**Background**

We supply motion units to machine builders, who bolt them into pick-and-place, labelling and feeding machines. They ask for a compact belt-driven linear axis without a motor: an input shaft at one end, a carriage for their tooling, and end-of-travel signals. They order 500 units a year and fit them themselves.

**Goals**

- Stroke 325 mm, with a signal before a mechanical stop at each end. Each stop absorbs 2.5 J.
- Thrust 280 N from no more than 5 N m at the shaft.
- 5 m/s with a 2 kg tool, from motors that reach 4,000 rpm.
- 500 N downward or sideways at the mounting face, or 12 N m in pitch or yaw, one at a time.
- Two million double strokes under the full side load, without relubrication.
- Sag up to 0.2 mm under 500 N at mid-length, with the axis held at its ends.
- Left-hand or right-hand drive from the same parts.
- A fitter can slacken the belt and return it to its setting without measuring.

**Constraints**

- Up to 700 mm long, 90 mm wide over the shaft and 60 mm high. Up to 3.2 kg.
- Shaft end: 12 mm diameter, 15.5 mm long, 4 mm key. Motor flange: four M4 on a 32 mm square about the shaft.
- Tooling: six M5 in two rows 45 mm apart, at 40 mm pitch.
- Machine frame: 20 mm framing with 6 mm T-slots. Users need matching slots on both sides and underneath.
- Signals: normally closed, 24 V DC.
- Dry factory air with dust. Chips must not fall straight onto the guide.
- Works cost about 350 dollars.
- We are a small machine shop without gear-cutting machines. The tooling budget covers one die.

**Design reasoning**

**What the load does to the guide**

1. **The side load governs.** I put the guide inside the beam, on four 45° slopes with two wheels each. Downward, 500 N gives 500/√2/2 = 177 N a wheel. Pitch of 12 N m acts over 34.5 + 11.5 = 46 mm and gives 12/0.046/√2 = 184 N. Yaw loads four wheels with 12 × √2/(2 × 0.046) = 184 N each. Sideways at the plate's face, 29.2 mm above the centre, the load also rolls the carriage. The wheels' force lines pass 11.5 mm from the centre, so one lower slope takes (500√2 + 500 × 29.2/11.5)/2 = 988 N, or 494 N a wheel.

2. **The guide goes inside, not on top.** A size 15 ball rail with its block is about 24 mm high. With a 10 mm plate, the 60 mm limit leaves a beam 26 mm high. At 4,000 rpm, 5 m/s needs at least 75 mm of belt a turn, so the belt loop is at least 75/π + 1.2 = 25 mm high and doesn't fit inside with walls around it. The rail would also lie open to chips and need relubrication. My 40 mm beam has an estimated second moment of 154,000 mm⁴ and sags 500 × 500³/(48 × 70,000 × 154,000) = 0.12 mm.

3. **The beam is one 6063-T6 extrusion, 60 × 40 × 500 mm.** It is frame, guide housing and T-slot mounting in one, which serves the cost aim and uses the one die. The top opening is 18 mm and the belt 20 mm, so the belt's edges lie 1 mm under each lip and screen the guide.

**Wheels that survive in this space**

4. **Steel tyres on steel strips.** Acetal tyres would be quieter, but at 19 mm diameter and 5.4 mm tread they would see √(494 × 3,190/(π × 5.4 × 9.5)) = 99 MPa, where acetal bears about 40 rolling. I use 100Cr6 tyres at 60 HRC, crowned to R250. The contact patch is about 2.8 × 0.34 mm, so the pressure is 1.5 × 494/(π × 1.4 × 0.17) = 990 MPa. Bare aluminium can't bear that, so each slope carries a hard 301 stainless strip, 8 × 0.8 mm, under rolled-over ribs.

5. **Sealed 625 bearings, greased for life.** A million turns is 59.7 km, so life is (1,730/494)³ × 59.7 = 2,560 km if both wheels share evenly. Two million double strokes are 1,300 km; uneven sharing, with all eight bearings counted together, uses up that margin, as the check below shows.

6. **One wedge takes out the play.** Eccentric pins would each need setting inside a beam that is open only 18 mm. Instead, four wheels sit on a carrier that climbs two 1:4 ramps on the carriage body. Travel of 2.3 mm each way moves it nearly 0.6 mm in or out. An M3 screw draws it up, an M4 locks it, and two M4 screws clamp it.

**Belt, pulleys and thrust**

7. **96 mm a turn.** At 4,000 rpm, 5 m/s needs at least 75 mm a turn; 5 N m at 280 N allows at most 112. An AT3 pulley of 32 teeth gives 96 mm, 3,125 rpm and 280 × 0.01528 = 4.3 N m before losses. It is sawn from 6061-T6 toothed bar, because we can't cut teeth.

8. **300 N of tension in each run.** With the carriage at the drive end, 59 mm of 1,101 mm free belt is on the short side. Full thrust away from the drive then takes 280 × 1,042/1,101 = 265 N from the slack run, which stays taut. At 5 N m the belt pulls with up to 300 + 327 × 0.946 = 610 N. Each end lies in 11 grooves, good for 11 × 2 cm × 32.3 N/cm = 710 N.

9. **One steel bar clamps both belt ends and carries the plate.** Two M4 screws hold it. The side load tips it with 500 × 13.4 mm = 6.7 N m; over the 6.5 mm to its nearer edge that is 1,030 N, shared by screws tightened to about 3 kN each.

**Two ends with different jobs**

10. **The drive head plugs in.** Long screws through the housing into the beam's corner threads would cross the 35 mm bearing bore. So a 15 mm block is screwed to the beam first, and the housing's two tenons enter it and are held by two M4 screws from below. The belt pulls the joint closed. Both sides of the housing are alike, so the shaft goes in either way round.

11. **The C45 shaft runs in two 6202 bearings.** At its keyed end, on the 9.5 mm left under the keyway, 5 N m gives 16 × 5,000/(π × 9.5³) = 30 MPa.

12. **The idler has a remembered position.** An M8 screw pulls its yoke back against two M6 stop screws with lock nuts. Slacken the M8 and the belt is free; tighten it and tension and tracking return. The idler is a plain flanged drum on two 698 bearings, which also saves cutting teeth.

13. **Stops and signals.** Rubber buffers of 3 J stand in the block and on the yoke. The drive-end buffer stands 7.5 mm aside so that the carriage's setting screws pass it. The plate's overhang is the cam for two sealed roller switches, pressed 1.5 mm. Their short leads end in plugs; there is no moving cable.

**Making, at 500 a year**

- Beam: extruded, sawn, faced, tapped, anodised. Strips are slid in and a roller head closes the ribs.
- Block, housings, yoke, carriage body, carrier and plate: milled 6061-T6. No castings, so no further dies.
- End plate: laser-cut, 3 mm; with the idler housing it shuts in the strips' ends.
- Shaft, pulley flange, idler and sleeve: turned. Tyres: turned and hardened, with seat and tread ground in one holding.
- Belt clamp and switch brackets: sawn from flat bar.
- Bought: belt, bearings, buffers, seal, cap, circlips, keys, pins, screws and switches.

**Assembly and service**

1. Fit strips and T-nuts to the beam.
2. Build the wheels into body and carrier, grease the strips, slide the carriage in, and take up its play.
3. Fit end plate, block with buffer, then the complete drive head.
4. Build idler and yoke, thread the belt, clamp its ends, and fit the idler housing.
5. Tension, check tracking, and lock the stops.
6. Fit plate, brackets and switches.

For service, the plate comes off and the slackened belt lifts out of the opening, so a key reaches the setting screws while the belt's ends stay clamped. With the belt drawn out, and the circlip and the seal or cap off one side, the shaft leaves with its bearings.

**Check against the brief**

- Stroke 325 mm: met. There are 347.5 mm between buffers, and the switches trip about 8 and 10 mm before them, which leaves 329 mm between the signals. For this the idler-end bracket stands only 4 mm from the beam's end; 22 mm further in, it would leave 307 mm.
- Stops 2.5 J: met, 3 J each. They don't catch a runaway: a 2 kg tool on the 0.6 kg carriage has 33 J at 5 m/s. This stays open: the buyer must be asked whether the machine's controller slows the carriage before the ends; if not, the stops need longer dampers.
- Thrust and torque: 4.3 N m plus losses, estimated 4.8 in all; to be tested.
- 5 m/s: 3,125 rpm, met on motor speed. Reaching it by mid-stroke takes 2.6 × 5²/0.325 = 200 N of the 280 N, before the turning parts. Running at that speed is to be tested.
- Payload and moments: 494 N on the worst wheel, or 580 N with the height error below, which gives 990 × (580/494)^(1/3) = 1,040 MPa. I estimate that the strip bears about 1,200 MPa; to be tested.
- Life: missed. One bearing lasts 2,560 km if two wheels share evenly. A height error of 0.01 mm may put 580 N on one, which leaves (1,730/580)³ × 59.7 = 1,580 km. That bearing's rated life is above 1,300 km, but the eight taken together fall short: with its neighbour, at 408 N and 4,550 km, it already comes down to (1,580^(−10/9) + 4,550^(−10/9))^(−9/10) = 1,240 km. This is the price of stiff steel wheels. Before release each lower slope must get a third wheel, which cuts the even share to 988/3 = 329 N; how the three share has to be worked out, and the life then tested. Carriage and beam grow longer for it, within the 74 mm and 0.3 kg still free, and the sag rises a little. The model doesn't have this change yet: it still has two wheels on each lower slope.
- No relubrication: sealed bearings and one film of grease on the strips; to be tested.
- Sag: 0.12 mm estimated; to be tested.
- Either-hand drive: met. Belt reset: met, by the stops.
- Size: met, 626 × 78 × 51.5 mm of 700 × 90 × 60 over stop screws and shaft, with the switches on the shaft's side. On the other side they would make it 95 mm wide, so for left-hand drive they move across and the plate is turned.
- Mass: met. I budgeted 2.57 kg; the pieces add up to about 2.9 kg of the 3.2 allowed, partly through the steel guide.
- Shaft, flange, tooling and T-slot interfaces: met, with 12 × 15.5 mm and a 4 mm key; four M4 on a 32 mm square; six M5 at 45 × 40 mm; and two 6 mm slots on each side and underneath.
- Signals: met, normally closed at 24 V.
- Chips: the belt screens the opening but doesn't seal it. Fine dust is to be tested.
- Cost: not costed, so the 350 dollars aren't shown. Pieces and assembly must be priced before release, and so must the roller head, which comes on top of the one die. The extruded guide beam, toothed bar, plain idler and lack of castings serve it.

design.py (build123d, millimetres) builds the pieces and their assembly, and ends with product, the parts list, where each made piece names the folder of its shop programs. Its other words: bodies: what moves as one, the first standing still; joins: how the copies of a body hold; joints: a tree, each at 0 in the pose drawn; flexible: thin and springy; stops: copies that meet at the end of a range; couples: gears, screws, belts and cables; followers: pushed along until they touch; cables: drawn only; order: each copy with the way it comes from, and how far; show: about six seconds of the product at work; stands: false if it is held, hung or bolted down; mounted: what a wall, door or bench holds; set: formed after fitting; in_place: wound, tied or threaded where it sits; carries: the load of its use; yearly: how many are made in a year; spec: the ratings, loads, sizes and flows of such a product; tools: tool points with their payload; tolerances: datums, sizes and fits that matter, by piece. Part 1 of 2:

FILE: design.py
"""Belt-driven linear axis: 500 mm slotted beam, right-hand shaft, wheeled carriage inside the beam, two limit switches."""
import math

from build123d import *


# y runs along the beam from its drive end, x across toward the shaft. Pieces on the belt's centre line have it at their z = 0.
AXIS_Z = 22.3
LEAD = 0.3  # lead-in at the mouth of each tapped or reamed hole
PITCH = {3: 0.5, 4: 0.7, 5: 0.8, 6: 1.0, 8: 1.25}
CORE = {3: 2.5, 4: 3.3, 5: 4.2, 6: 5.0, 8: 6.8}
CLEAR = {3: 3.4, 4: 4.5, 6: 6.6, 8: 9.0}
SINK = {4: 9.0, 8: 18.0}  # ISO 10642 countersinks
HEAD_SEAT_D, HEAD_SEAT_DEPTH = 8, 4.5  # counterbore for an M4 cap screw
DOWEL_D, DOWEL_L, DOWEL_HOLE = 3, 12, 6.5
FIT = 0.02  # pin holes are reamed this much under to press, or over to slip
DOWEL_SLIP_D = 3.1  # a piece that slips over two dowels has room for the scatter of their distance

# Beam
BEAM_L, BEAM_W, BEAM_H, BEAM_R = 500, 60, 40, 1
TOP, BOTTOM = BEAM_H - AXIS_Z, -AXIS_Z
OPENING, LIP_T = 18, 1.3
REBATE_W, ROOF = 23, 14  # the belt's edges run under the lips
BEAM_SLOPE = 19.5  # centre line to each of the cavity's four 45 degree slopes
STRIP_W, STRIP_T, STRIP_L = 8, 0.8, BEAM_L - 0.6  # a hard steel raceway lies on each slope, shut in by end plate and idler housing
STRIP_LEAD = 0.5  # a bevel at each end leads the wheels on as the carriage goes in
RACE = BEAM_SLOPE - STRIP_T
RIB_W, RIB_LAP, RIB_LIP = 1.3, 0.5, 0.5  # a rib beside each edge of a strip is rolled over it
RIB_PLAY, RIB_RISE = 0.2, 0.45  # as extruded a rib stands this far off the strip, and this much higher
CHANNEL_W, FLOOR_T = 22, 4
SLOT_W, SLOT_LIP = 6, 1.7  # 20-series framing, slot 6
SIDE_ROOM, FOOT_ROOM = (10, 5.2, 2.6), (11, 6, 2.5)  # width behind the lips, depth from the beam's face, and bevel; hammer nuts turn in the foot slots
SIDE_SLOTS = (10 - AXIS_Z, 30 - AXIS_Z)
FOOT_SLOT_X = 20
PORTS = [(x, z - AXIS_Z) for x in (-21, 21) for z in (9, 34)]
PORT_THREAD = 13
BEAM_DOWELS = [(x, -4.5) for x in (-27, 27)]

# Belt and pulleys: AT3, 32 teeth, 96 mm a turn
BELT_PITCH, BELT_W, BELT_BACK, BELT_TOOTH, BELT_TIP, BELT_ROOT = 3, 20, 0.8, 1.1, 1.5, 2.5  # edges and teeth
TEETH, PULLEY_D = 32, 30.15
PITCH_R = TEETH * BELT_PITCH / (2 * math.pi)
BELT_IN, BELT_OUT = PULLEY_D / 2, PULLEY_D / 2 + BELT_BACK
BED_FLOOR = BELT_IN - BELT_TOOTH  # the teeth's tips bear here: in the pulley's grooves, on the idler's drum and in the carriage's beds
GROOVE_W, GROOVE_DEPTH, GROOVE_FLANK, CREST_R, ROOT_R = 1.65, 1.05, 25, 0.2, 0.1  # AT3 pulley groove
PULLEY_W, RIM_BEVEL, RIM_FLARE = 21, 1.2, 0.3  # between the flanges of both pulleys, and their lead-in
BELT_WAY = TOP - LIP_T  # the belt runs under this height all along

# Drive end
END_PLATE_T = 3
WINDOW_R, BUFFER_HOLE_D = 0.5, 26
BUFFER_X = -7.5  # this buffer stands aside, so that the setting screws' heads pass it
DRIVE_BUFFER_D, DRIVE_BUFFER_H = 20, 24  # slim and tall: it has its whole stroke before a head reaches the block
BLOCK_T = 15
PASSAGE_W = 5
PASSAGES = [(BELT_WAY - PASSAGE_W / 2, 25), (-14.5, 24)]  # height and length: each is 1 clear of the flanges' track
HOUSING_H, HOUSING_FRONT, HOUSING_BACK, HOUSING_EDGE = 43, 22, 20, 0.5
BORE_D, BORE_LEAD, PASSAGE_DEPTH = 35, 0.5, 16.5  # both passages open into the bore, in which the pulley runs
# The drive head stands on two tenons in the block, and comes off whole with two screws from below. The belt pulls it onto its face.
TENON_X, TENON_W, TENON_FLOOR, TENON_H, TENON_L, TENON_R = 17.6, 11.6, -7.5, 13.5, 12, 2.7
MORTISE_PLAY, MORTISE_R, MORTISE_DEPTH = 0.1, 2.6, TENON_L + 0.3
HOUSING_SCREWS = [(x, 8) for x in (-15.4, 15.4)]  # from the joint face
FLANGE_PITCH, FLANGE_THREAD = 32, 8
SEAL_T, SEAL_GRIP = 5, 0.15  # their 0.8 of rubber on a steel cup is this much oversize a side
CLIP_T, CLIP_GROOVE_D, CLIP_GROOVE_W = 1.5, 37, 1.6  # DIN 472 35
DRIVE_BEARING, JOURNAL_D = (15, 35, 11), 15.01  # 6202 on k6 journals
CLIP_X = BEAM_W / 2 - SEAL_T - CLIP_GROOVE_W
SHOULDER_X, SHOULDER_D = CLIP_X - DRIVE_BEARING[2], 20
PULLEY_BORE, RIM_D, RIM_T = 17, 34, 1.4  # the flanges pass through the housing's bore
PULLEY_SEAT_D = PULLEY_BORE + FIT
COLLAR_X, SHAFT_X, SHAFT_D, SHAFT_LEAD = 32.5, 48, 12, 0.5
SHAFT_KEY, KEY_X = (4, 12, 2.5), 40.5  # DIN 6885 A: width, length, depth in the shaft
PULLEY_KEY, HUB_KEYWAY = (5, 14, 3), 2.3  # DIN 6885 A
KEYWAYS = [(KEY_X, SHAFT_D, SHAFT_KEY), (0, PULLEY_BORE, PULLEY_KEY)]
BLOCK_Y = -END_PLATE_T - BLOCK_T
DRIVE_Y = BLOCK_Y - HOUSING_BACK

# Idler end
IDLER_L = 60
IDLER_WALL = 7
POCKET_W, POCKET_R, POCKET_LEAD = 36, 7.5, 0.3
STOP_X, STOP_L = 15, 16
YOKE_PLAY, YOKE_H, YOKE_FRONT, YOKE_BACK = 0.15, 26, 24, 31.5
YOKE_W = POCKET_W - 2 * YOKE_PLAY
NOSE_L, NOSE_BEVEL = 12, 6.5
FORK_W, FORK_FRONT, FORK_BACK, FORK_R = 26, 17, 17, 3.2
IDLER_BEARING = (8, 19, 6)  # 698
IDLER_W, IDLER_RIM_D = 23.4, 31.6  # a plain flanged drum, 28 across: AT3 runs on its teeth from 20
IDLER_SEAT_D, IDLER_WEB_D = 18.985, 17  # N7 seats, as the outer rings turn
SLEEVE_D, SLEEVE_L = 7.99, FORK_W - 0.1  # g6 through both bearings, so that the idler goes into the fork as one unit
SLEEVE_COLLAR_D, SLEEVE_COLLAR_L = 10.5, IDLER_W - 2 * IDLER_BEARING[2]  # between the inner rings
AXLE_D, AXLE_L, KNOCK_OUT_D = 5, 32, 3  # pressed to a shoulder in the far cheek
IDLER_Y = DRIVE_Y + 185.5 * BELT_PITCH
BUFFER_D, BUFFER_H, BUFFER_RIM, BUFFER_TIP_R, BUFFER_STUD = 25, 18, 2, 1.5, 8

# Carriage
CARRIAGE_Y, CARRIAGE_L = 256, 108
BODY_SIDE, BODY_TOP, BODY_BOTTOM, BODY_SLOPE = 22.4, 13.2, -12.3, RACE - RIB_LIP - 0.6
LUG_X, LUG_T = 12, 5
LEDGE = 9  # the carrier is clamped up against this face
CARRIER_L, CARRIER_GAP = 93, 0.6  # 2.3 of travel each way moves the carrier nearly 0.6 in or out
RAMP_L, RAMP_RISE, RAMP_FOOT, RAMP_BACK, RAMP_YS, RECESS_R = 8, 2, -1.5, 4, (30, -30), 3.2  # two 1:4 wedges
RAMP_ANGLE = math.degrees(math.atan2(RAMP_RISE, RAMP_L))
DRAW_SCREW, LOCK_SCREW, LOCK_L = (7.4, -2.3), (6, 6.6), 10
DRAW_HOLE_D, DRAW_THREAD = 4.2, 7.6  # the wide hole lets the carrier climb its ramps
CARRIER_SCREWS, CARRIER_THREAD, CARRIER_WASHER = [(3.5, y) for y in (5.5, -5.5)], 9, (4.3, 9, 0.8)  # 120 MPa under each washer at 3 kN
NOTCH_X, NOTCH_L, NOTCH_R, NOTCH_DEPTH, ADJUST_SLOT = -1.8, 25.6, 3.2, 3.3, (9.2, CLEAR[4])
# Each end of the belt lies whole in 11 grooves of its full width, which are good for 710 N; it pulls with 610 N at most.
BED_L, BED_DEPTH = 33, 1
BED_FLANK = 30  # a stock cutter's, for the belt's 25
GROOVE_YS = [CARRIAGE_L / 2 - BELT_PITCH * (k + 0.5) for k in range(BED_L // BELT_PITCH)]
# One steel bar covers both beds. It is screwed down on the neck between them, and carries the plate.
CLAMP_W, CLAMP_L, CLAMP_T, CLAMP_SQUEEZE, KEY_HOLE_D = 16, 103.5, 6, 0.1, 7
NECK_TOP = BELT_OUT - CLAMP_SQUEEZE
CLAMP_TOP = NECK_TOP + CLAMP_T
CLAMP_SCREWS, CLAMP_DOWELS = [(1.5, y) for y in (-17, 17)], [(-5, y) for y in (-6.5, 6.5)]
# Each wheel is a hardened steel tyre on a sealed 625 bearing with C3 clearance. Tyres and strips are greased once, at assembly.
WHEEL_D, WHEEL_W, WHEEL_OFFSET, WHEEL_BEARING = 19, 6.5, 11.5, (5, 16, 5)
TREAD_W, CROWN_R = 5.4, 250  # the crown keeps the load off the tread's edges
TYRE_SEAT_D, TYRE_LIP_D, TYRE_LIP_T = 15.985, 14, 1  # N7: the bearing is pressed in up to the lip
TYRE_RELIEF_D, TYRE_RELIEF_W = 16.3, 0.8  # the seat's grinding wheel runs out here
TYRE_BACK = WHEEL_BEARING[2] / 2 + TYRE_LIP_T
TYRE_FACE = WHEEL_W - TYRE_BACK
WHEEL_YS = {1: (-11.5, 11.5), -1: (-34.5, 34.5)}  # upper and lower raceways
WHEEL_PRELOAD = 0.005  # set so that each wheel just turns with the carriage
WHEEL_AXLE = RACE - WHEEL_D / 2 + WHEEL_PRELOAD
WELL_D, WELL_MOUTH, WELL_FLOOR, WELL_BOSS_D = WHEEL_D + 1, 14, TYRE_BACK + 0.5, 8  # the inner ring is clamped on the boss
WELL_DEPTH = BODY_SLOPE - WHEEL_OFFSET + WELL_FLOOR
PIN_D, PIN_L, PIN_THREAD, PIN_HEAD, PIN_PILOT = 4.99, 8, 7, (8, 3.5), 3.6  # g6 through the bearing, and on into a reamed pilot
PIN_HOLES = {(-1, 1): 11.1, (-1, -1): 11.1, (1, -1): 11.1, (1, 1): 15}  # by side and level; the last runs out at the carrier's step
RELIEF_X, RELIEF_L, RELIEF_TOP = 7, 18, 12  # in the ledge, over the carrier's lower wheels
PLATE_W, PLATE_T, PLATE_Z = 75, 10, 41.5 - AXIS_Z
TONGUE_H, TONGUE_T = 3, 2  # at each end the plate reaches down into the opening
CLAMP_PLAY, DOGBONE_D = 0.1, 5  # the plate sits on the clamp either way round
PLATE_HOLES = [(x, y) for x in (-22.5, 22.5) for y in (-40, 0, 40)]
PLATE_SCREWS = [(x, y) for y in (-33, 33) for x in (-4.5, 4.5)]
CAM_X, CAM_L, CAM_ANGLE = 29.5, 7.5, 30
CAM_RISE = CAM_L * math.tan(math.radians(CAM_ANGLE))

# Limit switches, placed from the middle of the bracket and the upper side slot
BRACKET_YS, BRACKET_L, BRACKET_H, BRACKET_T, BRACKET_TOP = (46, 471), 50, 25, 4, 8  # 329 between the signals
BRACKET_HOLES = (-22, 22)
BRACKET_SLOT = 5  # under each screw's head: the switch is set 1 up or down to the cam
WASHER = (3.2, 6, 0.5)  # ISO 7092
SWITCH_L, SWITCH_H, SWITCH_T, SWITCH_TOP = 32, 24, 10.3, 4.5
SWITCH_HOLES = [(-12.2, -8.8), (10, 1.5)]  # V3 pattern, 22.2 x 10.3
SPARE_HOLES = [(y + 1.6, z + 4) for y, z in SWITCH_HOLES]  # for the inductive switch
PLUNGER_Y, PLUNGER_D, PLUNGER_TRAVEL, BOSS_D, BOSS_H = -10.8, 6, 2.5, 9.5, 3
ROLLER_D, ROLLER_W, ROLLER_TOP = 5, 5.5, 13
LEAD_Y, LEAD_D, PLUG_Y, PLUG_X, PLUG_D, PLUG_L = -3, 2.4, 10, 4, 6.5, 18  # each lead leaves the underside
NUT_L, NUT_W, NUT_T, NUT_NOSE, NUT_BEVEL = 12, 9, 3, 1.2, 1.9

ROOT2 = math.sqrt(2)
UP = (Align.CENTER, Align.CENTER, Align.MIN)
DOWN = (Align.CENTER, Align.CENTER, Align.MAX)


def facing(normal, points):
    """Places on a face, each with its z pointing out of the metal."""
    return Locations(*[Plane(origin=p, z_dir=normal).location for p in points])


def across(points, y):
    return [(x, y, z) for x, z in points]


def tapped(size, depth=None, lead=LEAD):
    """A thread to that depth, its core hole three pitches deeper."""
    reamed(size, depth or BEAM_W, lead)
    if depth:
        Cylinder(CORE[size] / 2, depth + 3 * PITCH[size], align=DOWN, mode=Mode.SUBTRACT)


def reamed(d, depth, lead=LEAD):
    Cylinder(d / 2, depth, align=DOWN, mode=Mode.SUBTRACT)
    if lead:
        Cone(d / 2, d / 2 + lead, lead, align=DOWN, mode=Mode.SUBTRACT)


def turned(profile, plane=Plane.XZ, axis=Axis.Z):
    with BuildPart() as part:
        with BuildSketch(plane):
            Polygon(*profile, align=None)
        revolve(axis=axis)
    return part.part


def t_slot(inner, depth, bevel):
    """Outline of a T-slot from lip to lip: along the face, and into it."""
    half = [(SLOT_W / 2, 0), (SLOT_W / 2, SLOT_LIP), (inner / 2, SLOT_LIP), (inner / 2, depth - bevel), (inner / 2 - bevel, depth)]
    return [(-a, d) for a, d in half] + half[::-1]


def strip_groove(rolled):
    """Corners (x, z, radius) round an upper strip's groove, toward the side wall; its outer rib runs on into the cavity's corner."""
    near, far, top = WHEEL_OFFSET - STRIP_W / 2, WHEEL_OFFSET + STRIP_W / 2, RACE - RIB_LIP
    if rolled:
        flank = [(-RIB_LAP, top, 0.4), (-RIB_LAP, RACE, 0), (0, RACE, 0), (0, BEAM_SLOPE, 0)]
    else:
        flank = [(RIB_PLAY, top - RIB_RISE, 0.4), (RIB_PLAY, BEAM_SLOPE, RIB_PLAY)]
    back = [(RIB_W, BEAM_SLOPE, 0.4), (RIB_W, flank[0][1], 0.4)]
    corners = [(near - off, out, r) for off, out, r in back + flank] + [(far + off, out, r) for off, out, r in flank[::-1]]
    return [((out + along) / ROOT2, (out - along) / ROOT2, r) for along, out, r in corners]


def beam_outline(rolled=True):
    """Corners (x, z, radius) of the extrusion, with its ribs rolled over or as they leave the die."""
    side, slope, groove = BEAM_W / 2, BEAM_SLOPE * ROOT2, strip_groove(rolled)
    half = [(FOOT_SLOT_X + a, BOTTOM + d, 0.4) for a, d in t_slot(*FOOT_ROOM)] + [(side, BOTTOM, BEAM_R)]
    half += [(side - d, z + a, 0.4) for z in SIDE_SLOTS for a, d in t_slot(*SIDE_ROOM)] + [(side, TOP, BEAM_R)]
    half += [(x, z, 0.4) for x, z in [(OPENING / 2, TOP), (OPENING / 2, BELT_WAY), (REBATE_W / 2, BELT_WAY), (REBATE_W / 2, ROOF)]]
    half += [(slope - ROOF, ROOF, 1), *groove, ((RACE - RIB_LIP) * ROOT2, 0, 1), *[(x, -z, r) for x, z, r in groove[::-1]]]
    half += [(CHANNEL_W / 2, CHANNEL_W / 2 - slope, 1), (CHANNEL_W / 2, BOTTOM + FLOOR_T, 1)]
    return half + [(-x, z, r) for x, z, r in half[::-1]]


def rounded(corners):
    """A sketch through corners (x, y, radius)."""
    with BuildSketch() as sketch:
        Polygon(*[c[:2] for c in corners], align=None)
        for radius in sorted({c[2] for c in corners} - {0}):
            fillet([v for v in sketch.vertices() if any(r == radius and math.dist((v.X, v.Y), (x, y)) < 1e-4 for x, y, r in corners)], radius)
    return sketch.sketch


def make_beam(rolled=True):
    with BuildPart() as part:
        with BuildSketch(Plane.XZ):
            add(rounded(beam_outline(rolled)))
            with Locations(*PORTS):
                Circle(CORE[4] / 2, mode=Mode.SUBTRACT)
        extrude(amount=-BEAM_L)
        for y, way in ((0, -1), (BEAM_L, 1)):
            with facing((0, way, 0), across(PORTS, y)):
                reamed(4, PORT_THREAD)
            with facing((0, way, 0), across(BEAM_DOWELS, y)):
                reamed(DOWEL_D - FIT, DOWEL_HOLE)
    return part.part


def make_raceway_strip():
    """From the middle of its running face."""
    with BuildPart() as part:
        Box(STRIP_W, STRIP_L, STRIP_T, align=UP)
        chamfer(part.edges().filter_by(Axis.X).group_by(Axis.Z)[0], STRIP_LEAD)
    return part.part


def make_end_plate():
    with BuildPart() as part:
        with BuildSketch(Plane.XZ):
            with Locations((0, (TOP + BOTTOM) / 2)):
                RectangleRounded(BEAM_W, BEAM_H, BEAM_R)
            RectangleRounded(REBATE_W, 2 * BELT_WAY, WINDOW_R, mode=Mode.SUBTRACT)
            with Locations((BUFFER_X, 0)):
                Circle(BUFFER_HOLE_D / 2, mode=Mode.SUBTRACT)
            with Locations(*PORTS):
                Circle(CLEAR[4] / 2, mode=Mode.SUBTRACT)
            with Locations(*BEAM_DOWELS):
                Circle(CLEAR[3] / 2, mode=Mode.SUBTRACT)
        extrude(amount=END_PLATE_T)
    return part.part


def belt_passages(plane):
    with BuildSketch(plane) as sketch:
        for z, length in PASSAGES:
            with Locations((0, z)):
                SlotOverall(length, PASSAGE_W)
    return sketch.sketch


def tenons(plane, radius, play=0):
    """The two tenons, or with play their mortises; they share their floor."""
    with BuildSketch(plane) as sketch:
        with Locations((-TENON_X, TENON_FLOOR), (TENON_X, TENON_FLOOR)):
            RectangleRounded(TENON_W + play, TENON_H + play, radius, align=(Align.CENTER, Align.MIN))
    return sketch.sketch


def make_adapter_block():
    with BuildPart() as part:
        with BuildSketch(Plane.XZ):
            with Locations((0, (TOP + BOTTOM) / 2)):
                Rectangle(BEAM_W, BEAM_H)
        extrude(amount=-BLOCK_T)
        extrude(tenons(Plane.XZ, MORTISE_R, MORTISE_PLAY), amount=-MORTISE_DEPTH, mode=Mode.SUBTRACT)
        chamfer([edge for mouth in part.faces().sort_by(Axis.Y)[0].inner_wires() for edge in mouth.edges()], LEAD)
        extrude(belt_passages(Plane.XZ), amount=-BLOCK_T, mode=Mode.SUBTRACT)
        with facing((0, -1, 0), across(PORTS, 0)):
            CounterBoreHole(CLEAR[4] / 2, HEAD_SEAT_D / 2, HEAD_SEAT_DEPTH)
        with facing((0, 0, -1), [(x, y, BOTTOM) for x, y in HOUSING_SCREWS]):
            CounterBoreHole(CLEAR[4] / 2, HEAD_SEAT_D / 2, HEAD_SEAT_DEPTH, TENON_FLOOR + MORTISE_R - BOTTOM)
        with facing((0, 1, 0), across(BEAM_DOWELS, BLOCK_T)):
            reamed(DOWEL_SLIP_D, DOWEL_HOLE)
        with facing((0, 1, 0), [(BUFFER_X, BLOCK_T, 0)]):
            tapped(6)
    return part.part


FLANGE_HOLES = [(a * FLANGE_PITCH / 2, b * FLANGE_PITCH / 2) for a in (-1, 1) for b in (-1, 1)]


def make_drive_housing():
    with BuildPart() as part:
        with Locations((0, -HOUSING_FRONT, BOTTOM)):
            Box(BEAM_W, HOUSING_FRONT + HOUSING_BACK, HOUSING_H, align=(Align.CENTER, Align.MIN, Align.MIN))
        chamfer(part.edges().group_by(Axis.Y)[0], HOUSING_EDGE)
        extrude(tenons(Plane.XZ.offset(-HOUSING_BACK), TENON_R), amount=-TENON_L)
        chamfer(part.edges().group_by(Axis.Y)[-1], BORE_LEAD)
        with facing((0, 0, -1), [(x, HOUSING_BACK + y, TENON_FLOOR) for x, y in HOUSING_SCREWS]):
            reamed(4, TENON_H)
        extrude(belt_passages(Plane.XZ.offset(-HOUSING_BACK)), amount=PASSAGE_DEPTH, mode=Mode.SUBTRACT)
        for side in (1, -1):  # both sides alike: with a circlip out, the shaft slides out with its bearings, and goes back either way round
            with facing((side, 0, 0), [(side * BEAM_W / 2, 0, 0)]):
                reamed(BORE_D, BEAM_W, BORE_LEAD)
            with facing((side, 0, 0), [(side * CLIP_X, 0, 0)]):
                Cylinder(CLIP_GROOVE_D / 2, CLIP_GROOVE_W, align=UP, mode=Mode.SUBTRACT)
            with facing((side, 0, 0), [(side * BEAM_W / 2, y, z) for y, z in FLANGE_HOLES]):
                tapped(4, FLANGE_THREAD)
    return part.part


def pulley_outline():
    """Corners (x, y, radius) of AT3 pulley bar."""
    mouth = GROOVE_W / 2 + GROOVE_DEPTH * math.tan(math.radians(GROOVE_FLANK))
    flank = [(BED_FLOOR, GROOVE_W / 2, ROOT_R), (BED_FLOOR + GROOVE_DEPTH, mouth, CREST_R)]
    groove = [(u, -v, r) for u, v, r in flank[::-1]] + flank
    angles = [2 * math.pi * (k + 0.5) / TEETH for k in range(TEETH)]
    return [(u * math.cos(a) - v * math.sin(a), u * math.sin(a) + v * math.cos(a), r) for a in angles for u, v, r in groove]


def make_drive_pulley():
    with BuildPart() as part:
        extrude(rounded(pulley_outline()), amount=PULLEY_W / 2, both=True)
        for side in (1, -1):
            with facing((0, 0, side), [(0, 0, side * PULLEY_W / 2)]):
                reamed(PULLEY_BORE, PULLEY_W, BORE_LEAD)
        Box(PULLEY_BORE / 2 + HUB_KEYWAY, PULLEY_KEY[0], PULLEY_W, align=(Align.MIN, Align.CENTER, Align.CENTER), mode=Mode.SUBTRACT)
    return part.part


def rim_profile(d, thickness):
    """(from the belt's middle, radius) over a pulley's flange, from the belt's side outward."""
    face = PULLEY_W / 2
    return [(face, d / 2 - RIM_BEVEL), (face + RIM_FLARE, d / 2), (face + thickness, d / 2)]


def drive_rim():
    """Either flange of the drive pulley, with the hub that meets the bearing's inner ring."""
    return rim_profile(RIM_D, RIM_T) + [(PULLEY_W / 2 + RIM_T, SHOULDER_D / 2), (SHOULDER_X, SHOULDER_D / 2)]


def make_pulley_flange():
    bore, face = PULLEY_BORE / 2, PULLEY_W / 2
    with BuildPart() as part:
        with BuildSketch(Plane.XZ):
            Polygon((bore, face + LEAD), (bore + LEAD, face), *[(r, z) for z, r in drive_rim()], (bore, SHOULDER_X), align=None)
        revolve(axis=Axis.Z)
    return part.part


def shaft_profile():
    """(x, radius) from the blind end to the keyed end. The pulley is pressed up against the shaft's own flange."""
    journal, seat, end, c = JOURNAL_D / 2, PULLEY_SEAT_D / 2, SHAFT_D / 2, SHAFT_LEAD
    return [(-CLIP_X, journal - c), (c - CLIP_X, journal), (-SHOULDER_X, journal), (-SHOULDER_X, seat - LEAD), (LEAD - SHOULDER_X, seat), (PULLEY_W / 2, seat),
            *drive_rim(), (SHOULDER_X, journal), (COLLAR_X - c, journal), (COLLAR_X, journal - c), (COLLAR_X, end), (SHAFT_X - c, end), (SHAFT_X, end - c)]


def make_drive_shaft():
    with BuildPart() as part:
        with BuildSketch():
            Polygon((-CLIP_X, 0), *shaft_profile(), (SHAFT_X, 0), align=None)
        revolve(axis=Axis.X)
        for x, d, (width, length, depth) in KEYWAYS:
            with BuildSketch(Plane.XY.offset(d / 2 - depth)):
                with Locations((x, 0)):
                    SlotOverall(length, width - FIT)  # P9
            extrude(amount=width, mode=Mode.SUBTRACT)
    return part.part


def make_idler_housing():
    with BuildPart() as part:
        with BuildSketch(Plane.XZ):
            with Locations((0, (TOP + BOTTOM) / 2)):
                RectangleRounded(BEAM_W, BEAM_H, BEAM_R)
        extrude(amount=-IDLER_L)
        with BuildSketch(Plane.XZ):
            RectangleRounded(POCKET_W, 2 * BELT_WAY, POCKET_R)
        extrude(amount=IDLER_WALL - IDLER_L, mode=Mode.SUBTRACT)
        chamfer(part.faces().sort_by(Axis.Y)[0].inner_wires()[0].edges(), POCKET_LEAD)
        with facing((0, -1, 0), across(BEAM_DOWELS, 0)):
            reamed(DOWEL_SLIP_D, DOWEL_HOLE)
        with facing((0, 1, 0), across(PORTS, IDLER_L)):
            CounterBoreHole(CLEAR[4] / 2, HEAD_SEAT_D / 2, HEAD_SEAT_DEPTH)
        with facing((0, 1, 0), [(0, IDLER_L, 0)]):
            CounterSinkHole(CLEAR[8] / 2, SINK[8] / 2, IDLER_WALL, 90)
        with facing((0, 1, 0), [(x, IDLER_L, 0) for x in (-STOP_X, STOP_X)]):
            reamed(6, IDLER_WALL)
    return part.part


def make_idler_yoke():
    with BuildPart() as part:
        with BuildSketch(Plane.XZ.offset(YOKE_FRONT)):
            RectangleRounded(YOKE_W, 2 * (BELT_WAY - YOKE_PLAY), POCKET_R - YOKE_PLAY)
            Rectangle(YOKE_W, YOKE_H, mode=Mode.INTERSECT)
        extrude(amount=-YOKE_FRONT - YOKE_BACK)
        with BuildSketch(Plane.XZ.offset(YOKE_FRONT)):  # the nose enters the beam's cavity
            with GridLocations(YOKE_W, YOKE_H, 2, 2):
                Rectangle(NOSE_BEVEL * ROOT2, NOSE_BEVEL * ROOT2, rotation=45)
        extrude(amount=-NOSE_L, mode=Mode.SUBTRACT)
        with BuildSketch():
            with Locations((0, (FORK_BACK - FORK_FRONT) / 2)):
                RectangleRounded(FORK_W, FORK_FRONT + FORK_BACK, FORK_R)
        extrude(amount=YOKE_H, both=True, mode=Mode.SUBTRACT)
        with facing((1, 0, 0), [(YOKE_W / 2, 0, 0)]):
            reamed(AXLE_D - FIT, (YOKE_W + AXLE_L) / 2)
            Hole(KNOCK_OUT_D / 2)
        with facing((0, -1, 0), [(0, -YOKE_FRONT, 0)]):
            reamed(6, YOKE_FRONT)
        with facing((0, 1, 0), [(0, YOKE_BACK, 0)]):
            reamed(8, YOKE_BACK)
    return part.part


def make_idler_pulley():
    half = [(PULLEY_W / 2, BED_FLOOR), *rim_profile(IDLER_RIM_D, (IDLER_W - PULLEY_W) / 2), (IDLER_W / 2, IDLER_WEB_D / 2)]
    with BuildPart() as part:
        with BuildSketch(Plane.XZ):
            Polygon(*[(r, z) for z, r in half], *[(r, -z) for z, r in half[::-1]], align=None)
        revolve(axis=Axis.Z)
        for side in (1, -1):
            with facing((0, 0, side), [(0, 0, side * IDLER_W / 2)]):
                reamed(IDLER_SEAT_D, IDLER_BEARING[2])
    return part.part


def make_idler_sleeve():
    with BuildPart() as part:
        Cylinder(SLEEVE_D / 2, SLEEVE_L)
        chamfer(part.edges().filter_by(GeomType.CIRCLE), LEAD)
        Cylinder(SLEEVE_COLLAR_D / 2, SLEEVE_COLLAR_L)
        for side in (1, -1):
            with facing((0, 0, side), [(0, 0, side * SLEEVE_L / 2)]):
                reamed(AXLE_D + FIT, SLEEVE_L, BORE_LEAD)
    return part.part


def slope_plane(side, level):
    """On a sloping face of the carriage: z is its normal, x runs along the slope toward the beam's side wall."""
    normal = Vector(side, 0, level) / ROOT2
    return Plane(origin=normal * BODY_SLOPE, x_dir=(side, 0, -level), z_dir=normal)


def wheel_plane(side, level, y):
    """At the middle of a wheel, z along its pin toward the face that the pin enters."""
    slope = slope_plane(side, level)
    return Plane(origin=slope.z_dir * WHEEL_AXLE + slope.x_dir * WHEEL_OFFSET + Vector(0, y, 0), x_dir=slope.z_dir, z_dir=slope.x_dir)


def strip_plane(side, level):
    """On a raceway, under the middle of its wheels: z points into the beam's wall."""
    slope = slope_plane(side, level)
    return Plane(origin=slope.z_dir * RACE + slope.x_dir * WHEEL_OFFSET, x_dir=slope.x_dir, z_dir=slope.z_dir)


def wheel_wells(side):
    """Four wells, each sunk along its wheel's pin, with a mouth toward the raceway and a boss for the bearing."""
    for level, ys in WHEEL_YS.items():
        floors = [wheel_plane(side, level, y).offset(-WELL_FLOOR) for y in ys]
        with BuildSketch(*floors) as wells:
            Circle(WELL_D / 2)
            Rectangle(WELL_D, WELL_MOUTH, align=(Align.MIN, Align.CENTER))
        extrude(wells.sketch, amount=WELL_DEPTH + 1, dir=floors[0].z_dir, mode=Mode.SUBTRACT)
        with Locations(*[wheel_plane(side, level, y).offset(-WHEEL_BEARING[2] / 2).location for y in ys]):
            Cylinder(WELL_BOSS_D / 2, WELL_FLOOR - WHEEL_BEARING[2] / 2, align=DOWN)
            reamed(WHEEL_BEARING[0] + FIT, PIN_PILOT)
            tapped(4, PIN_HOLES[side, level], lead=0)


def carriage_flank(side):
    """(x, z) round one side of the carriage's octagon, from the bottom up."""
    slope = BODY_SLOPE * ROOT2
    return [(side * x, z) for x, z in [(slope + BODY_BOTTOM, BODY_BOTTOM), (BODY_SIDE, BODY_SIDE - slope), (BODY_SIDE, slope - BODY_SIDE), (slope - BODY_TOP, BODY_TOP)]]


def recess_outline():
    """Corners (x, y, radius) of the body's recess for the carrier, with its two ramps."""
    end = CARRIAGE_L / 2 - LUG_T
    ramps = [p for y in RAMP_YS for p in [(RAMP_FOOT, y + RAMP_L / 2, 0), (RAMP_FOOT + RAMP_RISE, y - RAMP_L / 2, 0), (RAMP_FOOT, y - RAMP_L / 2 - RAMP_BACK, RECESS_R)]]
    return [(BODY_SIDE, end, 0), (RAMP_FOOT, end, RECESS_R), *ramps, (RAMP_FOOT, -end, RECESS_R), (BODY_SIDE, -end, 0)]


def carrier_outline():
    """Corners (x, y, radius) of the carrier in plan; its ramps lie on the body's."""
    foot, slip = RAMP_FOOT + CARRIER_GAP, CARRIER_GAP * RAMP_L / RAMP_RISE
    back = foot + RAMP_RISE
    first, second = ([(foot, y - slip + RAMP_L / 2, 0), (back, y - slip - RAMP_L / 2, 0)] for y in RAMP_YS)
    start, end = first[0][1], first[1][1]
    boss = [(back, end - RAMP_BACK, 5.5), (foot, end - 2 * RAMP_BACK, 0)]  # wall for the clamping screws
    ramps = [(back, start + RAMP_BACK, 5.5), *first, *boss, *second]
    return [(BODY_SIDE, CARRIER_L / 2, 0), (back, CARRIER_L / 2, 0), *ramps, (back, -CARRIER_L / 2, 0), (BODY_SIDE, -CARRIER_L / 2, 0)]


def make_carriage_body():
    end, neck = CARRIAGE_L / 2, BELT_W / 2
    with BuildPart() as part:
        with BuildSketch(Plane.XZ):
            Polygon(*carriage_flank(-1), (-neck, BODY_TOP), (-neck, NECK_TOP), (neck, NECK_TOP), (neck, BODY_TOP), (LUG_X, BODY_TOP), (LUG_X, BODY_BOTTOM), align=None)
        extrude(amount=end, both=True)
        with BuildSketch(Plane.XY.offset(BODY_BOTTOM)):
            add(rounded(recess_outline()))
        extrude(amount=LEDGE - BODY_BOTTOM, dir=(0, 0, 1), mode=Mode.SUBTRACT)
        with Locations((neck, 0, LEDGE)):
            Box(LUG_X, CARRIAGE_L - 2 * LUG_T, BODY_TOP, align=(Align.MIN, Align.CENTER, Align.MIN), mode=Mode.SUBTRACT)
        with BuildSketch(Plane.XY.offset(LEDGE)):
            with Locations(*[(RELIEF_X, y) for y in WHEEL_YS[-1]]):
                RectangleRounded(neck, RELIEF_L, RECESS_R, align=(Align.MIN, Align.CENTER))
        extrude(amount=RELIEF_TOP - LEDGE, mode=Mode.SUBTRACT)
        with BuildSketch(Plane.YZ):  # a toothed bed for each end of the belt
            with Locations(*[(way * (end - BED_L / 2), BED_FLOOR + BED_DEPTH) for way in (1, -1)]):
                Rectangle(BED_L, NECK_TOP, align=(Align.CENTER, Align.MIN))
            with Locations(*[(way * y, BED_FLOOR) for way in (1, -1) for y in GROOVE_YS]):
                flare = BELT_TIP / 2 + BED_DEPTH * math.tan(math.radians(BED_FLANK))
                Polygon((-BELT_TIP / 2, 0), (BELT_TIP / 2, 0), (flare, BED_DEPTH), (-flare, BED_DEPTH), align=None)
            with Locations(*[(way * (end - BED_L + BELT_TIP / 2), BED_FLOOR) for way in (1, -1)]):
                Rectangle(BELT_TIP, BED_DEPTH, align=(Align.CENTER, Align.MIN))
        extrude(amount=neck, both=True, mode=Mode.SUBTRACT)
        with BuildSketch(Plane.XY.offset(NECK_TOP)):
            with Locations((NOTCH_X + neck, 0)):
                RectangleRounded(2 * neck, NOTCH_L, NOTCH_R)
        extrude(amount=-NOTCH_DEPTH, mode=Mode.SUBTRACT)
        with BuildSketch(Plane.XY.offset(NECK_TOP)):
            with Locations(*CARRIER_SCREWS):
                SlotOverall(*ADJUST_SLOT, rotation=90 + RAMP_ANGLE)
        extrude(amount=LEDGE - NECK_TOP, mode=Mode.SUBTRACT)
        with Locations(*[(x, y, NECK_TOP) for x, y in CLAMP_SCREWS]):
            reamed(4, NECK_TOP - LEDGE)
        with Locations(*[(x, y, NECK_TOP) for x, y in CLAMP_DOWELS]):
            reamed(DOWEL_D - FIT, DOWEL_HOLE)
        with facing((0, -1, 0), across([DRAW_SCREW], -end)):
            Hole(DRAW_HOLE_D / 2, LUG_T)
        with facing((0, -1, 0), across([LOCK_SCREW], -end)):
            reamed(4, LUG_T)
        wheel_wells(-1)
    return part.part


def make_wheel_carrier():
    step = BELT_W / 2 + CARRIER_GAP
    with BuildPart() as part:
        with BuildSketch(Plane.XZ):
            Polygon(*carriage_flank(1), (step, BODY_TOP), (step, LEDGE), (RAMP_FOOT, LEDGE), (RAMP_FOOT, BODY_BOTTOM), align=None)
        extrude(amount=CARRIER_L / 2, both=True)
        extrude(rounded(carrier_outline()), amount=BODY_TOP, both=True, mode=Mode.INTERSECT)
        with Locations(*[(x, y, LEDGE) for x, y in CARRIER_SCREWS]):
            tapped(4, CARRIER_THREAD)
        with facing((0, -1, 0), across([DRAW_SCREW], -CARRIER_L / 2)):
            tapped(3, DRAW_THREAD)
        wheel_wells(1)
    return part.part


def tyre_radius(z):
    """Of the crowned tread, z from the bearing's middle."""
    return WHEEL_D / 2 - CROWN_R + math.sqrt(CROWN_R ** 2 - z ** 2)


def make_tyre():
    seat, relief, lip, side, tread = TYRE_SEAT_D / 2, TYRE_RELIEF_D / 2, TYRE_LIP_D / 2, WHEEL_BEARING[2] / 2, TREAD_W / 2
    edge = tyre_radius(tread)
    with BuildPart() as part:
        with BuildSketch(Plane.XZ):
            with BuildLine():  # the bevels beside the tread clear the beam's ribs
                Polyline((edge, tread), (edge + tread - TYRE_FACE, TYRE_FACE), (seat + LEAD, TYRE_FACE), (seat, side),
                         (seat, TYRE_RELIEF_W - side), (relief, TYRE_RELIEF_W - side), (relief, -side), (lip, -side),
                         (lip, -TYRE_BACK), (edge + tread - TYRE_BACK, -TYRE_BACK), (edge, -tread))
                ThreePointArc((edge, -tread), (WHEEL_D / 2, 0), (edge, tread))
            make_face()
        revolve(axis=Axis.Z)
    return part.part


def make_belt_clamp():
    with BuildPart() as part:
        Box(CLAMP_W, CLAMP_L, CLAMP_T, align=DOWN)
        with Locations(*CLAMP_SCREWS):
            CounterSinkHole(CLEAR[4] / 2, SINK[4] / 2, counter_sink_angle=90)
        with Locations(*CARRIER_SCREWS):  # a key reaches them while the belt stays clamped
            Hole(KEY_HOLE_D / 2)
        with Locations(*PLATE_SCREWS):
            tapped(4)
        with facing((0, 0, -1), [(x, y, -CLAMP_T) for x, y in CLAMP_DOWELS]):
            reamed(DOWEL_SLIP_D, CLAMP_T)
    return part.part


def make_carriage_plate():
    end, edge = CARRIAGE_L / 2, PLATE_W - BEAM_W / 2
    with BuildPart() as part:
        with Locations((-BEAM_W / 2, 0)):
            Box(PLATE_W, CARRIAGE_L, PLATE_T, align=(Align.MIN, Align.CENTER, Align.MIN))
        with BuildSketch(Plane.YZ):  # the cam's two ramps
            for way in (1, -1):
                Polygon((way * (end - CAM_L), 0), (way * end, 0), (way * end, CAM_RISE), align=None)
        ramps = extrude(amount=edge, dir=(1, 0, 0), mode=Mode.PRIVATE)
        with BuildSketch(Plane.XZ):  # they run out sideways at the same angle
            Polygon((CAM_X, 0), (edge, 0), (edge, 2 * CAM_RISE), (CAM_X + 2 * CAM_L, 2 * CAM_RISE), align=None)
        add(extrude(amount=end, both=True, mode=Mode.PRIVATE) & ramps, mode=Mode.SUBTRACT)
        with GridLocations(0, CARRIAGE_L - TONGUE_T, 1, 2):
            Box(CLAMP_W, TONGUE_T, TONGUE_H, align=DOWN)
        with BuildSketch():  # the pocket for the clamp
            Rectangle(CLAMP_W + CLAMP_PLAY, CARRIAGE_L - 2 * TONGUE_T)
            with GridLocations(0, CARRIAGE_L - 2 * TONGUE_T - DOGBONE_D, 1, 2):
                SlotCenterToCenter(CLAMP_W + CLAMP_PLAY, DOGBONE_D)
        extrude(amount=CLAMP_TOP - PLATE_Z, mode=Mode.SUBTRACT)
        with Locations(*[(x, y, PLATE_T) for x, y in PLATE_HOLES]):
            tapped(5)
        with Locations(*[(x, y, PLATE_T) for x, y in PLATE_SCREWS]):
            CounterBoreHole(CLEAR[4] / 2, HEAD_SEAT_D / 2, HEAD_SEAT_DEPTH)
    return part.part


def make_switch_bracket():
    with BuildPart() as part:
        with Locations((0, 0, BRACKET_TOP)):
            Box(BRACKET_T, BRACKET_L, BRACKET_H, align=(Align.MIN, Align.CENTER, Align.MAX))
        with BuildSketch(Plane.YZ):
            with Locations(*[(y, 0) for y in BRACKET_HOLES]):
                SlotOverall(BRACKET_SLOT, CLEAR[3], rotation=90)
        extrude(amount=BRACKET_T, mode=Mode.SUBTRACT)
        with facing((1, 0, 0), [(BRACKET_T, y, z) for y, z in SWITCH_HOLES + SPARE_HOLES]):
            tapped(3, lead=0)
    return part.part


# Bought parts

def make_belt():
    """From the drive pulley's centre. The ends stop in the carriage's two beds."""
    span, middle = IDLER_Y - DRIVE_Y, CARRIAGE_Y - DRIVE_Y
    wrap = TEETH * BELT_PITCH / 2

    def at(s, along, r):
        """A corner of the tooth that lies s along the pitch line from the top of the drive pulley; teeth keep their shape in the bends."""
        s %= 2 * (span + wrap)
        way, s = (1, s) if s < span + wrap else (-1, s - span - wrap)
        turn = max(s - span, 0) / PITCH_R
        return span / 2 + way * (min(s, span) - span / 2 + r * math.sin(turn) + along * math.cos(turn)), way * (r * math.cos(turn) - along * math.sin(turn))

    tooth = [(-BELT_ROOT / 2, BELT_IN), (-BELT_TIP / 2, BED_FLOOR), (BELT_TIP / 2, BED_FLOOR), (BELT_ROOT / 2, BELT_IN)]
    count = round(2 * (span + wrap) / BELT_PITCH)
    with BuildPart() as part:
        with BuildSketch(Plane.YZ):
            with Locations((span / 2, 0)):
                SlotCenterToCenter(span, 2 * BELT_OUT)
            Polygon(*[at(middle + GROOVE_YS[0] + k * BELT_PITCH, along, r) for k in range(count) for along, r in tooth], align=None, mode=Mode.SUBTRACT)
            with Locations((middle, BELT_IN)):
                Rectangle(CARRIAGE_L - 2 * BED_L + 0.4, 2 * BELT_PITCH, mode=Mode.SUBTRACT)
        extrude(amount=BELT_W / 2, both=True)
    return part.part


def make_ring(bore, outside, width, lead=0.2):
    a, b = bore / 2, outside / 2
    return turned([(a, lead), (a + lead, 0), (b - lead, 0), (b, lead), (b, width - lead), (b - lead, width), (a + lead, width), (a, width - lead)])


def make_bearing(bore, outside, width):
    """The inner ring, and the outer ring with its balls and seals."""
    split = bore + 0.32 * (outside - bore)
    return make_ring(bore, split, width), make_ring(split + 0.2, outside, width)


def make_screw(standard, d, length):
    with BuildPart() as part:
        Cylinder(d / 2, length, align=DOWN)
        chamfer(part.edges().sort_by(Axis.Z)[0], 0.1 * d)
        if standard == "ISO4762":
            head, top, key = {3: (5.5, 3, 2.5), 4: (7, 4, 3)}[d]
            Cylinder(head / 2, top, align=UP)
            chamfer(part.edges().sort_by(Axis.Z)[-1], 0.09 * d)
        elif standard == "ISO7380":
            head, top, key = 7.6, 2.2, 2.5
            add(turned([(0, 0), (head / 2, 0), (head / 2, 0.35), (3.4, 0.95), (2.6, 1.65), (1.55, top), (0, top)]))
        elif standard == "ISO7045":
            head, top, key = 5.6, 2.4, 0
            Cylinder(head / 2, top, align=UP)
            fillet(part.edges().sort_by(Axis.Z)[-1], 1.2)
        elif standard == "ISO10642":
            head, top, key = 2.24 * d, 0, {4: 2.5, 8: 5}[d]
            Cone(d / 2, head / 2, (head - d) / 2, align=DOWN)
        else:
            top, key = 0, d / 2
        with BuildSketch(Plane.XY.offset(top)):
            if key:
                RegularPolygon(key / 2, 6, major_radius=False)
            else:
                Rectangle(3, 0.7)
                Rectangle(0.7, 3)
        extrude(amount=-0.45 * d, mode=Mode.SUBTRACT)
    return part.part


def make_lock_nut():
    with BuildPart() as part:
        with BuildSketch():
            RegularPolygon(5, 6, major_radius=False)
        extrude(amount=5.2)
        add(turned([(3, 0), (5, 0), (6, 0.6), (6, 4.6), (5, 5.2), (3, 5.2)]), mode=Mode.INTERSECT)
    return part.part


def make_pin(d, length):
    with BuildPart() as part:
        Cylinder(d / 2, length, align=UP)
        chamfer(part.edges().filter_by(GeomType.CIRCLE), 0.1 * d)
    return part.part


def make_wheel_pin():
    """A shoulder screw, from the underside of its head."""
    head, top, tip = PIN_HEAD[0] / 2, PIN_HEAD[1], -PIN_L - PIN_THREAD
    with BuildPart() as part:
        add(turned([(0, tip), (1.6, tip), (2, tip + 0.4), (2, -PIN_L), (PIN_D / 2 - 0.2, -PIN_L), (PIN_D / 2, 0.2 - PIN_L), (PIN_D / 2, 0), (head, 0), (head, top - 0.4), (head - 0.4, top), (0, top)]))
        with BuildSketch(Plane.XY.offset(top)):
            RegularPolygon(1.5, 6, major_radius=False)
        extrude(amount=-2.2, mode=Mode.SUBTRACT)
    return part.part


def make_key(width, length):
    with BuildPart() as part:
        with BuildSketch():
            SlotOverall(length, width)
        extrude(amount=width)
        chamfer(part.edges().filter_by(Plane.XY), 0.2)
    return part.part


def make_circlip():
    with BuildPart() as part:
        with BuildSketch():
            Circle(CLIP_GROOVE_D / 2)
            with Locations((0, 0.6)):
                Circle(CLIP_GROOVE_D / 2 - 2.8, mode=Mode.SUBTRACT)
            with Locations((-6.5, 13.8), (6.5, 13.8)):
                Circle(2.6)
                Circle(1.25, mode=Mode.SUBTRACT)
            with Locations((0, CLIP_GROOVE_D / 2)):
                Rectangle(8, 12, mode=Mode.SUBTRACT)
        extrude(amount=CLIP_T)
    return part.part


def make_shaft_seal():
    a, b = DRIVE_BEARING[0] / 2 - SEAL_GRIP, BORE_D / 2 + SEAL_GRIP
    return turned([(a + 0.6, -0.5), (a + 2, -0.5), (a + 2.5, 0), (b, 0), (b, 0.5 - SEAL_T), (b - 0.3, -SEAL_T), (b - 2, -SEAL_T), (b - 2, -1.8), (a + 2.5, -1.8), (a + 2, -4.2), (a + 0.8, -4.2), (a, -3.2)])


def make_end_cap():
    b = BORE_D / 2 + SEAL_GRIP
    return turned([(0, 0), (b, 0), (b, 0.5 - SEAL_T), (b - 0.3, -SEAL_T), (b - 2, -SEAL_T), (b - 2, -1.5), (0, -1.5)])


def make_buffer():
    with BuildPart() as part:
        with BuildSketch(Plane.XZ):
            with BuildLine():
                nose = BUFFER_TIP_R * math.cos(math.radians(35)), BUFFER_H - BUFFER_TIP_R * (1 - math.sin(math.radians(35)))
                Polyline((0, BUFFER_H), (0, -BUFFER_STUD), (2.5, -BUFFER_STUD), (3, 0.5 - BUFFER_STUD), (3, 0), (BUFFER_D / 2, 0), (BUFFER_D / 2, BUFFER_RIM), nose)
                RadiusArc(nose, (0, BUFFER_H), -BUFFER_TIP_R)
            make_face()
        revolve(axis=Axis.Z)
    return part.part


def make_drive_buffer():
    r = DRIVE_BUFFER_D / 2
    with BuildPart() as part:
        with BuildSketch(Plane.XZ):
            with BuildLine():
                Polyline((0, DRIVE_BUFFER_H), (0, -BUFFER_STUD), (2.5, -BUFFER_STUD), (3, 0.5 - BUFFER_STUD), (3, 0), (r, 0), (r, BUFFER_RIM))
                Bezier((r, BUFFER_RIM), (r / 2, DRIVE_BUFFER_H), (0, DRIVE_BUFFER_H))  # a parabola
            make_face()
        revolve(axis=Axis.Z)
    return part.part


def make_t_nut():
    """Its shoulders lie on x = 0, behind the slot's lips."""
    half = [(NUT_NOSE, SLOT_W / 2 - 0.1), (0, SLOT_W / 2 - 0.1), (0, NUT_W / 2), (NUT_BEVEL - NUT_T, NUT_W / 2), (-NUT_T, NUT_W / 2 - NUT_BEVEL)]
    with BuildPart() as part:
        with BuildSketch(Plane.XZ):
            Polygon(*half, *[(x, -z) for x, z in half[::-1]], align=None)
        extrude(amount=NUT_L / 2, both=True)
        with facing((1, 0, 0), [(0, 0, 0)]):
            Hole(1.5)
    return part.part

def make_switch_case():
    with BuildPart() as part:
        with Locations((0, 0, SWITCH_TOP)):
            Box(SWITCH_T, SWITCH_L, SWITCH_H, align=(Align.MIN, Align.CENTER, Align.MAX))
        fillet(part.edges(), 0.4)
        with Locations((SWITCH_T / 2, PLUNGER_Y, SWITCH_TOP)):
            Cone(BOSS_D / 2, BOSS_D / 2 - 0.5, BOSS_H, align=UP)
        with Locations((SWITCH_T / 2, PLUNGER_Y, SWITCH_TOP + BOSS_H)):
            reamed(PLUNGER_D + 0.1, 7 + PLUNGER_TRAVEL, lead=0)
        with facing((1, 0, 0), [(SWITCH_T, y, z) for y, z in SWITCH_HOLES]):
            Hole(1.55)
    return part.part


def make_switch_plunger():
    """From the top of the roller."""
    with BuildPart() as part:
        with Locations((0, 0, -ROLLER_D / 2)):
            Cylinder(ROLLER_D / 2, ROLLER_W, rotation=(0, 90, 0))
            Cylinder(PLUNGER_D / 2, 10, align=DOWN)
    return part.part


def make_plug():
    """From the lead's entry; the rib inside its shroud keys it."""
    r = PLUG_D / 2
    with BuildPart() as part:
        add(turned([(0, 0), (LEAD_D / 2 + 0.5, 0), (r - 0.3, 5), (r - 0.3, 11), (r, 11), (r, 15), (2.5, 15), (2.5, PLUG_L), (1.8, PLUG_L), (1.8, 15), (0, 15)]))
        with Locations((0, 0, 15)):
            with Locations((-0.9, 0), (0.9, 0)):
                Cylinder(0.25, 2.5, align=UP)
            with Locations((0, 1.7)):
                Box(0.6, 0.6, PLUG_L - 15, align=UP)
    return part.part


if __name__ == "__main__":
    dowel, wheel_pin, tyre, strip, buffer = make_pin(DOWEL_D, DOWEL_L), make_wheel_pin(), make_tyre(), make_raceway_strip(), make_buffer()
    drive_inner, drive_outer = make_bearing(*DRIVE_BEARING)
    idler_inner, idler_outer = make_bearing(*IDLER_BEARING)
    wheel_inner, wheel_outer = make_bearing(*WHEEL_BEARING)
    carrier_washer, washer = make_ring(*CARRIER_WASHER, lead=0.05), make_ring(*WASHER, lead=0.05)
    circlip, lock_nut, t_nut = make_circlip(), make_lock_nut(), make_t_nut()
    bracket, switch, plunger, plug = make_switch_bracket(), make_switch_case(), make_switch_plunger(), make_plug()
    block_screw, housing_screw, idler_screw = make_screw("ISO4762", 4, 25), make_screw("ISO4762", 4, 20), make_screw("ISO4762", 4, 65)
    plate_screw, carrier_screw, clamp_screw = make_screw("ISO4762", 4, 8), make_screw("ISO7380", 4, 12), make_screw("ISO10642", 4, 12)
    stop_screw, bracket_screw, switch_screw = make_screw("ISO4026", 6, STOP_L), make_screw("ISO7045", 3, 8), make_screw("ISO7045", 3, 14)

    beam, drive, idler, carriage = (Pos(0, y, AXIS_Z) for y in (0, DRIVE_Y, IDLER_Y, CARRIAGE_Y))
    RIGHT, LEFT, FRONT, BACK = Rot(0, 90, 0), Rot(0, -90, 0), Rot(90, 0, 0), Rot(-90, 0, 0)
    sides = ((1, RIGHT), (-1, LEFT))
    drive_seats = [drive * Pos(s * SHOULDER_X, 0, 0) * turn for s, turn in sides]
    idler_seats = [idler * Pos(s * (IDLER_W / 2 - IDLER_BEARING[2]), 0, 0) * turn for s, turn in sides]
    wheels = [carriage * wheel_plane(side, level, y).location for side in (-1, 1) for level, ys in WHEEL_YS.items() for y in ys]
    strips = [beam * Pos(0, BEAM_L / 2, 0) * strip_plane(side, level).location for side in (-1, 1) for level in WHEEL_YS]
    brackets = [beam * Pos(BEAM_W / 2, y, SIDE_SLOTS[1]) for y in BRACKET_YS]
    far = BEAM_L + IDLER_L
    dowel_places = [beam * Pos(x, y - DOWEL_L / 2, z) * BACK for y in (-END_PLATE_T / 2, BEAM_L) for x, z in BEAM_DOWELS]
    dowel_places += [carriage * Pos(x, y, NECK_TOP - DOWEL_HOLE) for x, y in CLAMP_DOWELS]
    notch = [carriage * Pos(x, y, NECK_TOP - NOTCH_DEPTH) for x, y in CARRIER_SCREWS]

    assembly = Compound(children=[
        beam * make_beam(),  # Beam-1
        *[place * strip for place in strips],  # Raceway strip
        beam * make_end_plate(),  # End plate-1
        beam * Pos(0, BLOCK_Y, 0) * make_adapter_block(),  # Adapter block-1
        *[beam * Pos(x, BLOCK_Y + HEAD_SEAT_DEPTH, z) * FRONT * block_screw for x, z in PORTS],  # Block screw
        *[place * dowel for place in dowel_places],  # Dowel
        beam * Pos(BUFFER_X, -END_PLATE_T, 0) * BACK * make_drive_buffer(),  # Drive buffer-1
        drive * make_drive_housing(),  # Drive housing-1
        *[beam * Pos(x, BLOCK_Y + y, BOTTOM + HEAD_SEAT_DEPTH) * Rot(180, 0, 0) * housing_screw for x, y in HOUSING_SCREWS],  # Housing screw
        drive * make_drive_shaft(),  # Drive shaft-1
        drive * Pos(KEY_X, 0, SHAFT_D / 2 - SHAFT_KEY[2]) * make_key(*SHAFT_KEY[:2]),  # Shaft key-1
        drive * Pos(0, 0, PULLEY_BORE / 2 - PULLEY_KEY[2]) * make_key(*PULLEY_KEY[:2]),  # Pulley key-1
        drive * LEFT * make_drive_pulley(),  # Drive pulley-1
        drive * LEFT * make_pulley_flange(),  # Pulley flange-1
        *[seat * drive_inner for seat in drive_seats],  # Drive bearing inner ring
        *[seat * drive_outer for seat in drive_seats],  # Drive bearing outer ring
        *[drive * Pos(s * (CLIP_X + (CLIP_GROOVE_W - CLIP_T) / 2), 0, 0) * turn * Rot(0, 0, 180) * circlip for s, turn in sides],  # Circlip
        drive * Pos(BEAM_W / 2, 0, 0) * RIGHT * make_shaft_seal(),  # Shaft seal-1
        drive * Pos(-BEAM_W / 2, 0, 0) * LEFT * make_end_cap(),  # End cap-1
        beam * Pos(0, BEAM_L, 0) * make_idler_housing(),  # Idler housing-1
        *[beam * Pos(x, far - HEAD_SEAT_DEPTH, z) * BACK * idler_screw for x, z in PORTS],  # Idler screw
        idler * make_idler_yoke(),  # Idler yoke-1
        idler * RIGHT * make_idler_pulley(),  # Idler pulley-1
        *[seat * idler_inner for seat in idler_seats],  # Idler bearing inner ring
        *[seat * idler_outer for seat in idler_seats],  # Idler bearing outer ring
        idler * RIGHT * make_idler_sleeve(),  # Idler sleeve-1
        idler * Pos(-AXLE_L / 2, 0, 0) * RIGHT * make_pin(AXLE_D, AXLE_L),  # Idler axle-1
        idler * Pos(0, -YOKE_FRONT, 0) * FRONT * buffer,  # Buffer-1
        beam * Pos(0, far - 0.04, 0) * BACK * make_screw("ISO10642", 8, 20),  # Tension screw-1
        *[idler * Pos(x, YOKE_BACK + STOP_L, 0) * BACK * stop_screw for x in (-STOP_X, STOP_X)],  # Stop screw
        *[beam * Pos(x, far, 0) * BACK * lock_nut for x in (-STOP_X, STOP_X)],  # Lock nut
        drive * make_belt(),  # Belt-1
        carriage * make_carriage_body(),  # Carriage body-1
        carriage * make_wheel_carrier(),  # Wheel carrier-1
        *[place * carrier_washer for place in notch],  # Carrier washer
        *[place * Pos(0, 0, CARRIER_WASHER[2]) * carrier_screw for place in notch],  # Carrier screw
        carriage * Pos(DRAW_SCREW[0], -CARRIAGE_L / 2, DRAW_SCREW[1]) * FRONT * make_screw("ISO4762", 3, 12),  # Draw screw-1
        carriage * Pos(LOCK_SCREW[0], -CARRIER_L / 2 - LOCK_L, LOCK_SCREW[1]) * FRONT * make_screw("ISO4762", 4, LOCK_L),  # Lock screw-1
        *[wheel * tyre for wheel in wheels],  # Tyre
        *[wheel * Pos(0, 0, -WHEEL_BEARING[2] / 2) * wheel_inner for wheel in wheels],  # Wheel bearing inner ring
        *[wheel * Pos(0, 0, -WHEEL_BEARING[2] / 2) * wheel_outer for wheel in wheels],  # Wheel bearing outer ring
        *[wheel * Pos(0, 0, WHEEL_BEARING[2] / 2) * wheel_pin for wheel in wheels],  # Wheel pin
        carriage * Pos(0, 0, CLAMP_TOP) * make_belt_clamp(),  # Belt clamp-1
        *[carriage * Pos(x, y, CLAMP_TOP - 0.02) * clamp_screw for x, y in CLAMP_SCREWS],  # Clamp screw
        carriage * Pos(0, 0, PLATE_Z) * make_carriage_plate(),  # Carriage plate-1
        *[carriage * Pos(x, y, PLATE_Z + PLATE_T - HEAD_SEAT_DEPTH) * plate_screw for x, y in PLATE_SCREWS],  # Plate screw
        *[place * bracket for place in brackets],  # Switch bracket
        *[place * Pos(-SLOT_LIP, y, 0) * t_nut for place in brackets for y in BRACKET_HOLES],  # T-nut
        *[place * Pos(BRACKET_T, y, 0) * RIGHT * bracket_screw for place in brackets for y in BRACKET_HOLES],  # Bracket screw
        *[place * Pos(BRACKET_T, 0, 0) * switch for place in brackets],  # Limit switch
        *[place * Pos(BRACKET_T + SWITCH_T / 2, PLUNGER_Y, ROLLER_TOP) * plunger for place in brackets],  # Switch plunger
        *[place * Pos(BRACKET_T + SWITCH_T, y, z) * RIGHT * washer for place in brackets for y, z in SWITCH_HOLES],  # Switch washer
        *[place * Pos(BRACKET_T + SWITCH_T + WASHER[2], y, z) * RIGHT * switch_screw for place in brackets for y, z in SWITCH_HOLES],  # Switch screw
        *[Pos(BEAM_W / 2 + PLUG_X, y + PLUG_Y, PLUG_D / 2) * BACK * plug for y in BRACKET_YS],  # Switch plug
    ])


def copies(name, *numbers):
    return [f"{name}-{n}" for n in numbers]


def put(names, way=None, travel=None):
    step = {"put": [names] if isinstance(names, str) else names}
    return step | {"from": list(way), "travel": travel} if way else step


def made(folder, material="aluminium 6061-T6", finish="anodised aluminium"):
    return {"folder": folder, "material": material, "finish": finish}


def bearing_rings(name, bought):
    return {f"{name} bearing {ring} ring": {"bought": bought, "material": "bearing steel 100Cr6", "finish": "steel"} for ring in ("inner", "outer")}


WHEELS = [(side, level, wheel_plane(side, level, y)) for side in (-1, 1) for level, ys in WHEEL_YS.items() for y in ys]
TRAVEL = [DRIVE_BUFFER_H - END_PLATE_T + CARRIAGE_L / 2 - CARRIAGE_Y, IDLER_Y - YOKE_FRONT - BUFFER_H - CARRIAGE_L / 2 - CARRIAGE_Y]
FEED = TEETH * BELT_PITCH / 360  # mm a degree
X, NX, Y, NY, Z, NZ = (1, 0, 0), (-1, 0, 0), (0, 1, 0), (0, -1, 0), (0, 0, 1), (0, 0, -1)
SWITCH = "sealed roller-plunger limit switch V3, IP67, 24 V 3 A, normally closed"


def wheel_steps(side):
    """Each wheel is slid on its pin, which pilots it onto its boss, and is held back from its raceway while the pin is tightened."""
    steps = []
    for n, (s, _, plane) in enumerate(WHEELS, 1):
        if s == side:
            steps += [{"group": f"wheel {n}", "steps": [put(f"Tyre-{n}"), put([f"Wheel bearing inner ring-{n}", f"Wheel bearing outer ring-{n}"], plane.z_dir, 10),
                                                        put(f"Wheel pin-{n}", plane.z_dir, 20)]},
                      put(f"@wheel {n}", plane.z_dir, 30)]
    return steps


def run_to(place, seconds):
    """The shaft takes the carriage there; its free wheels roll along the beam."""
    return {"move": {"shaft": place / FEED, **{f"wheel {n}": math.degrees(2 * place / WHEEL_D) for n in range(1, 9)}}, "seconds": seconds}


product = {
    "name": "Belt-driven linear axis, 500 mm slotted beam",
    "yearly": 500,
    "pieces": {
        "Beam": made("beam", "aluminium 6063-T6") | {"set": True},
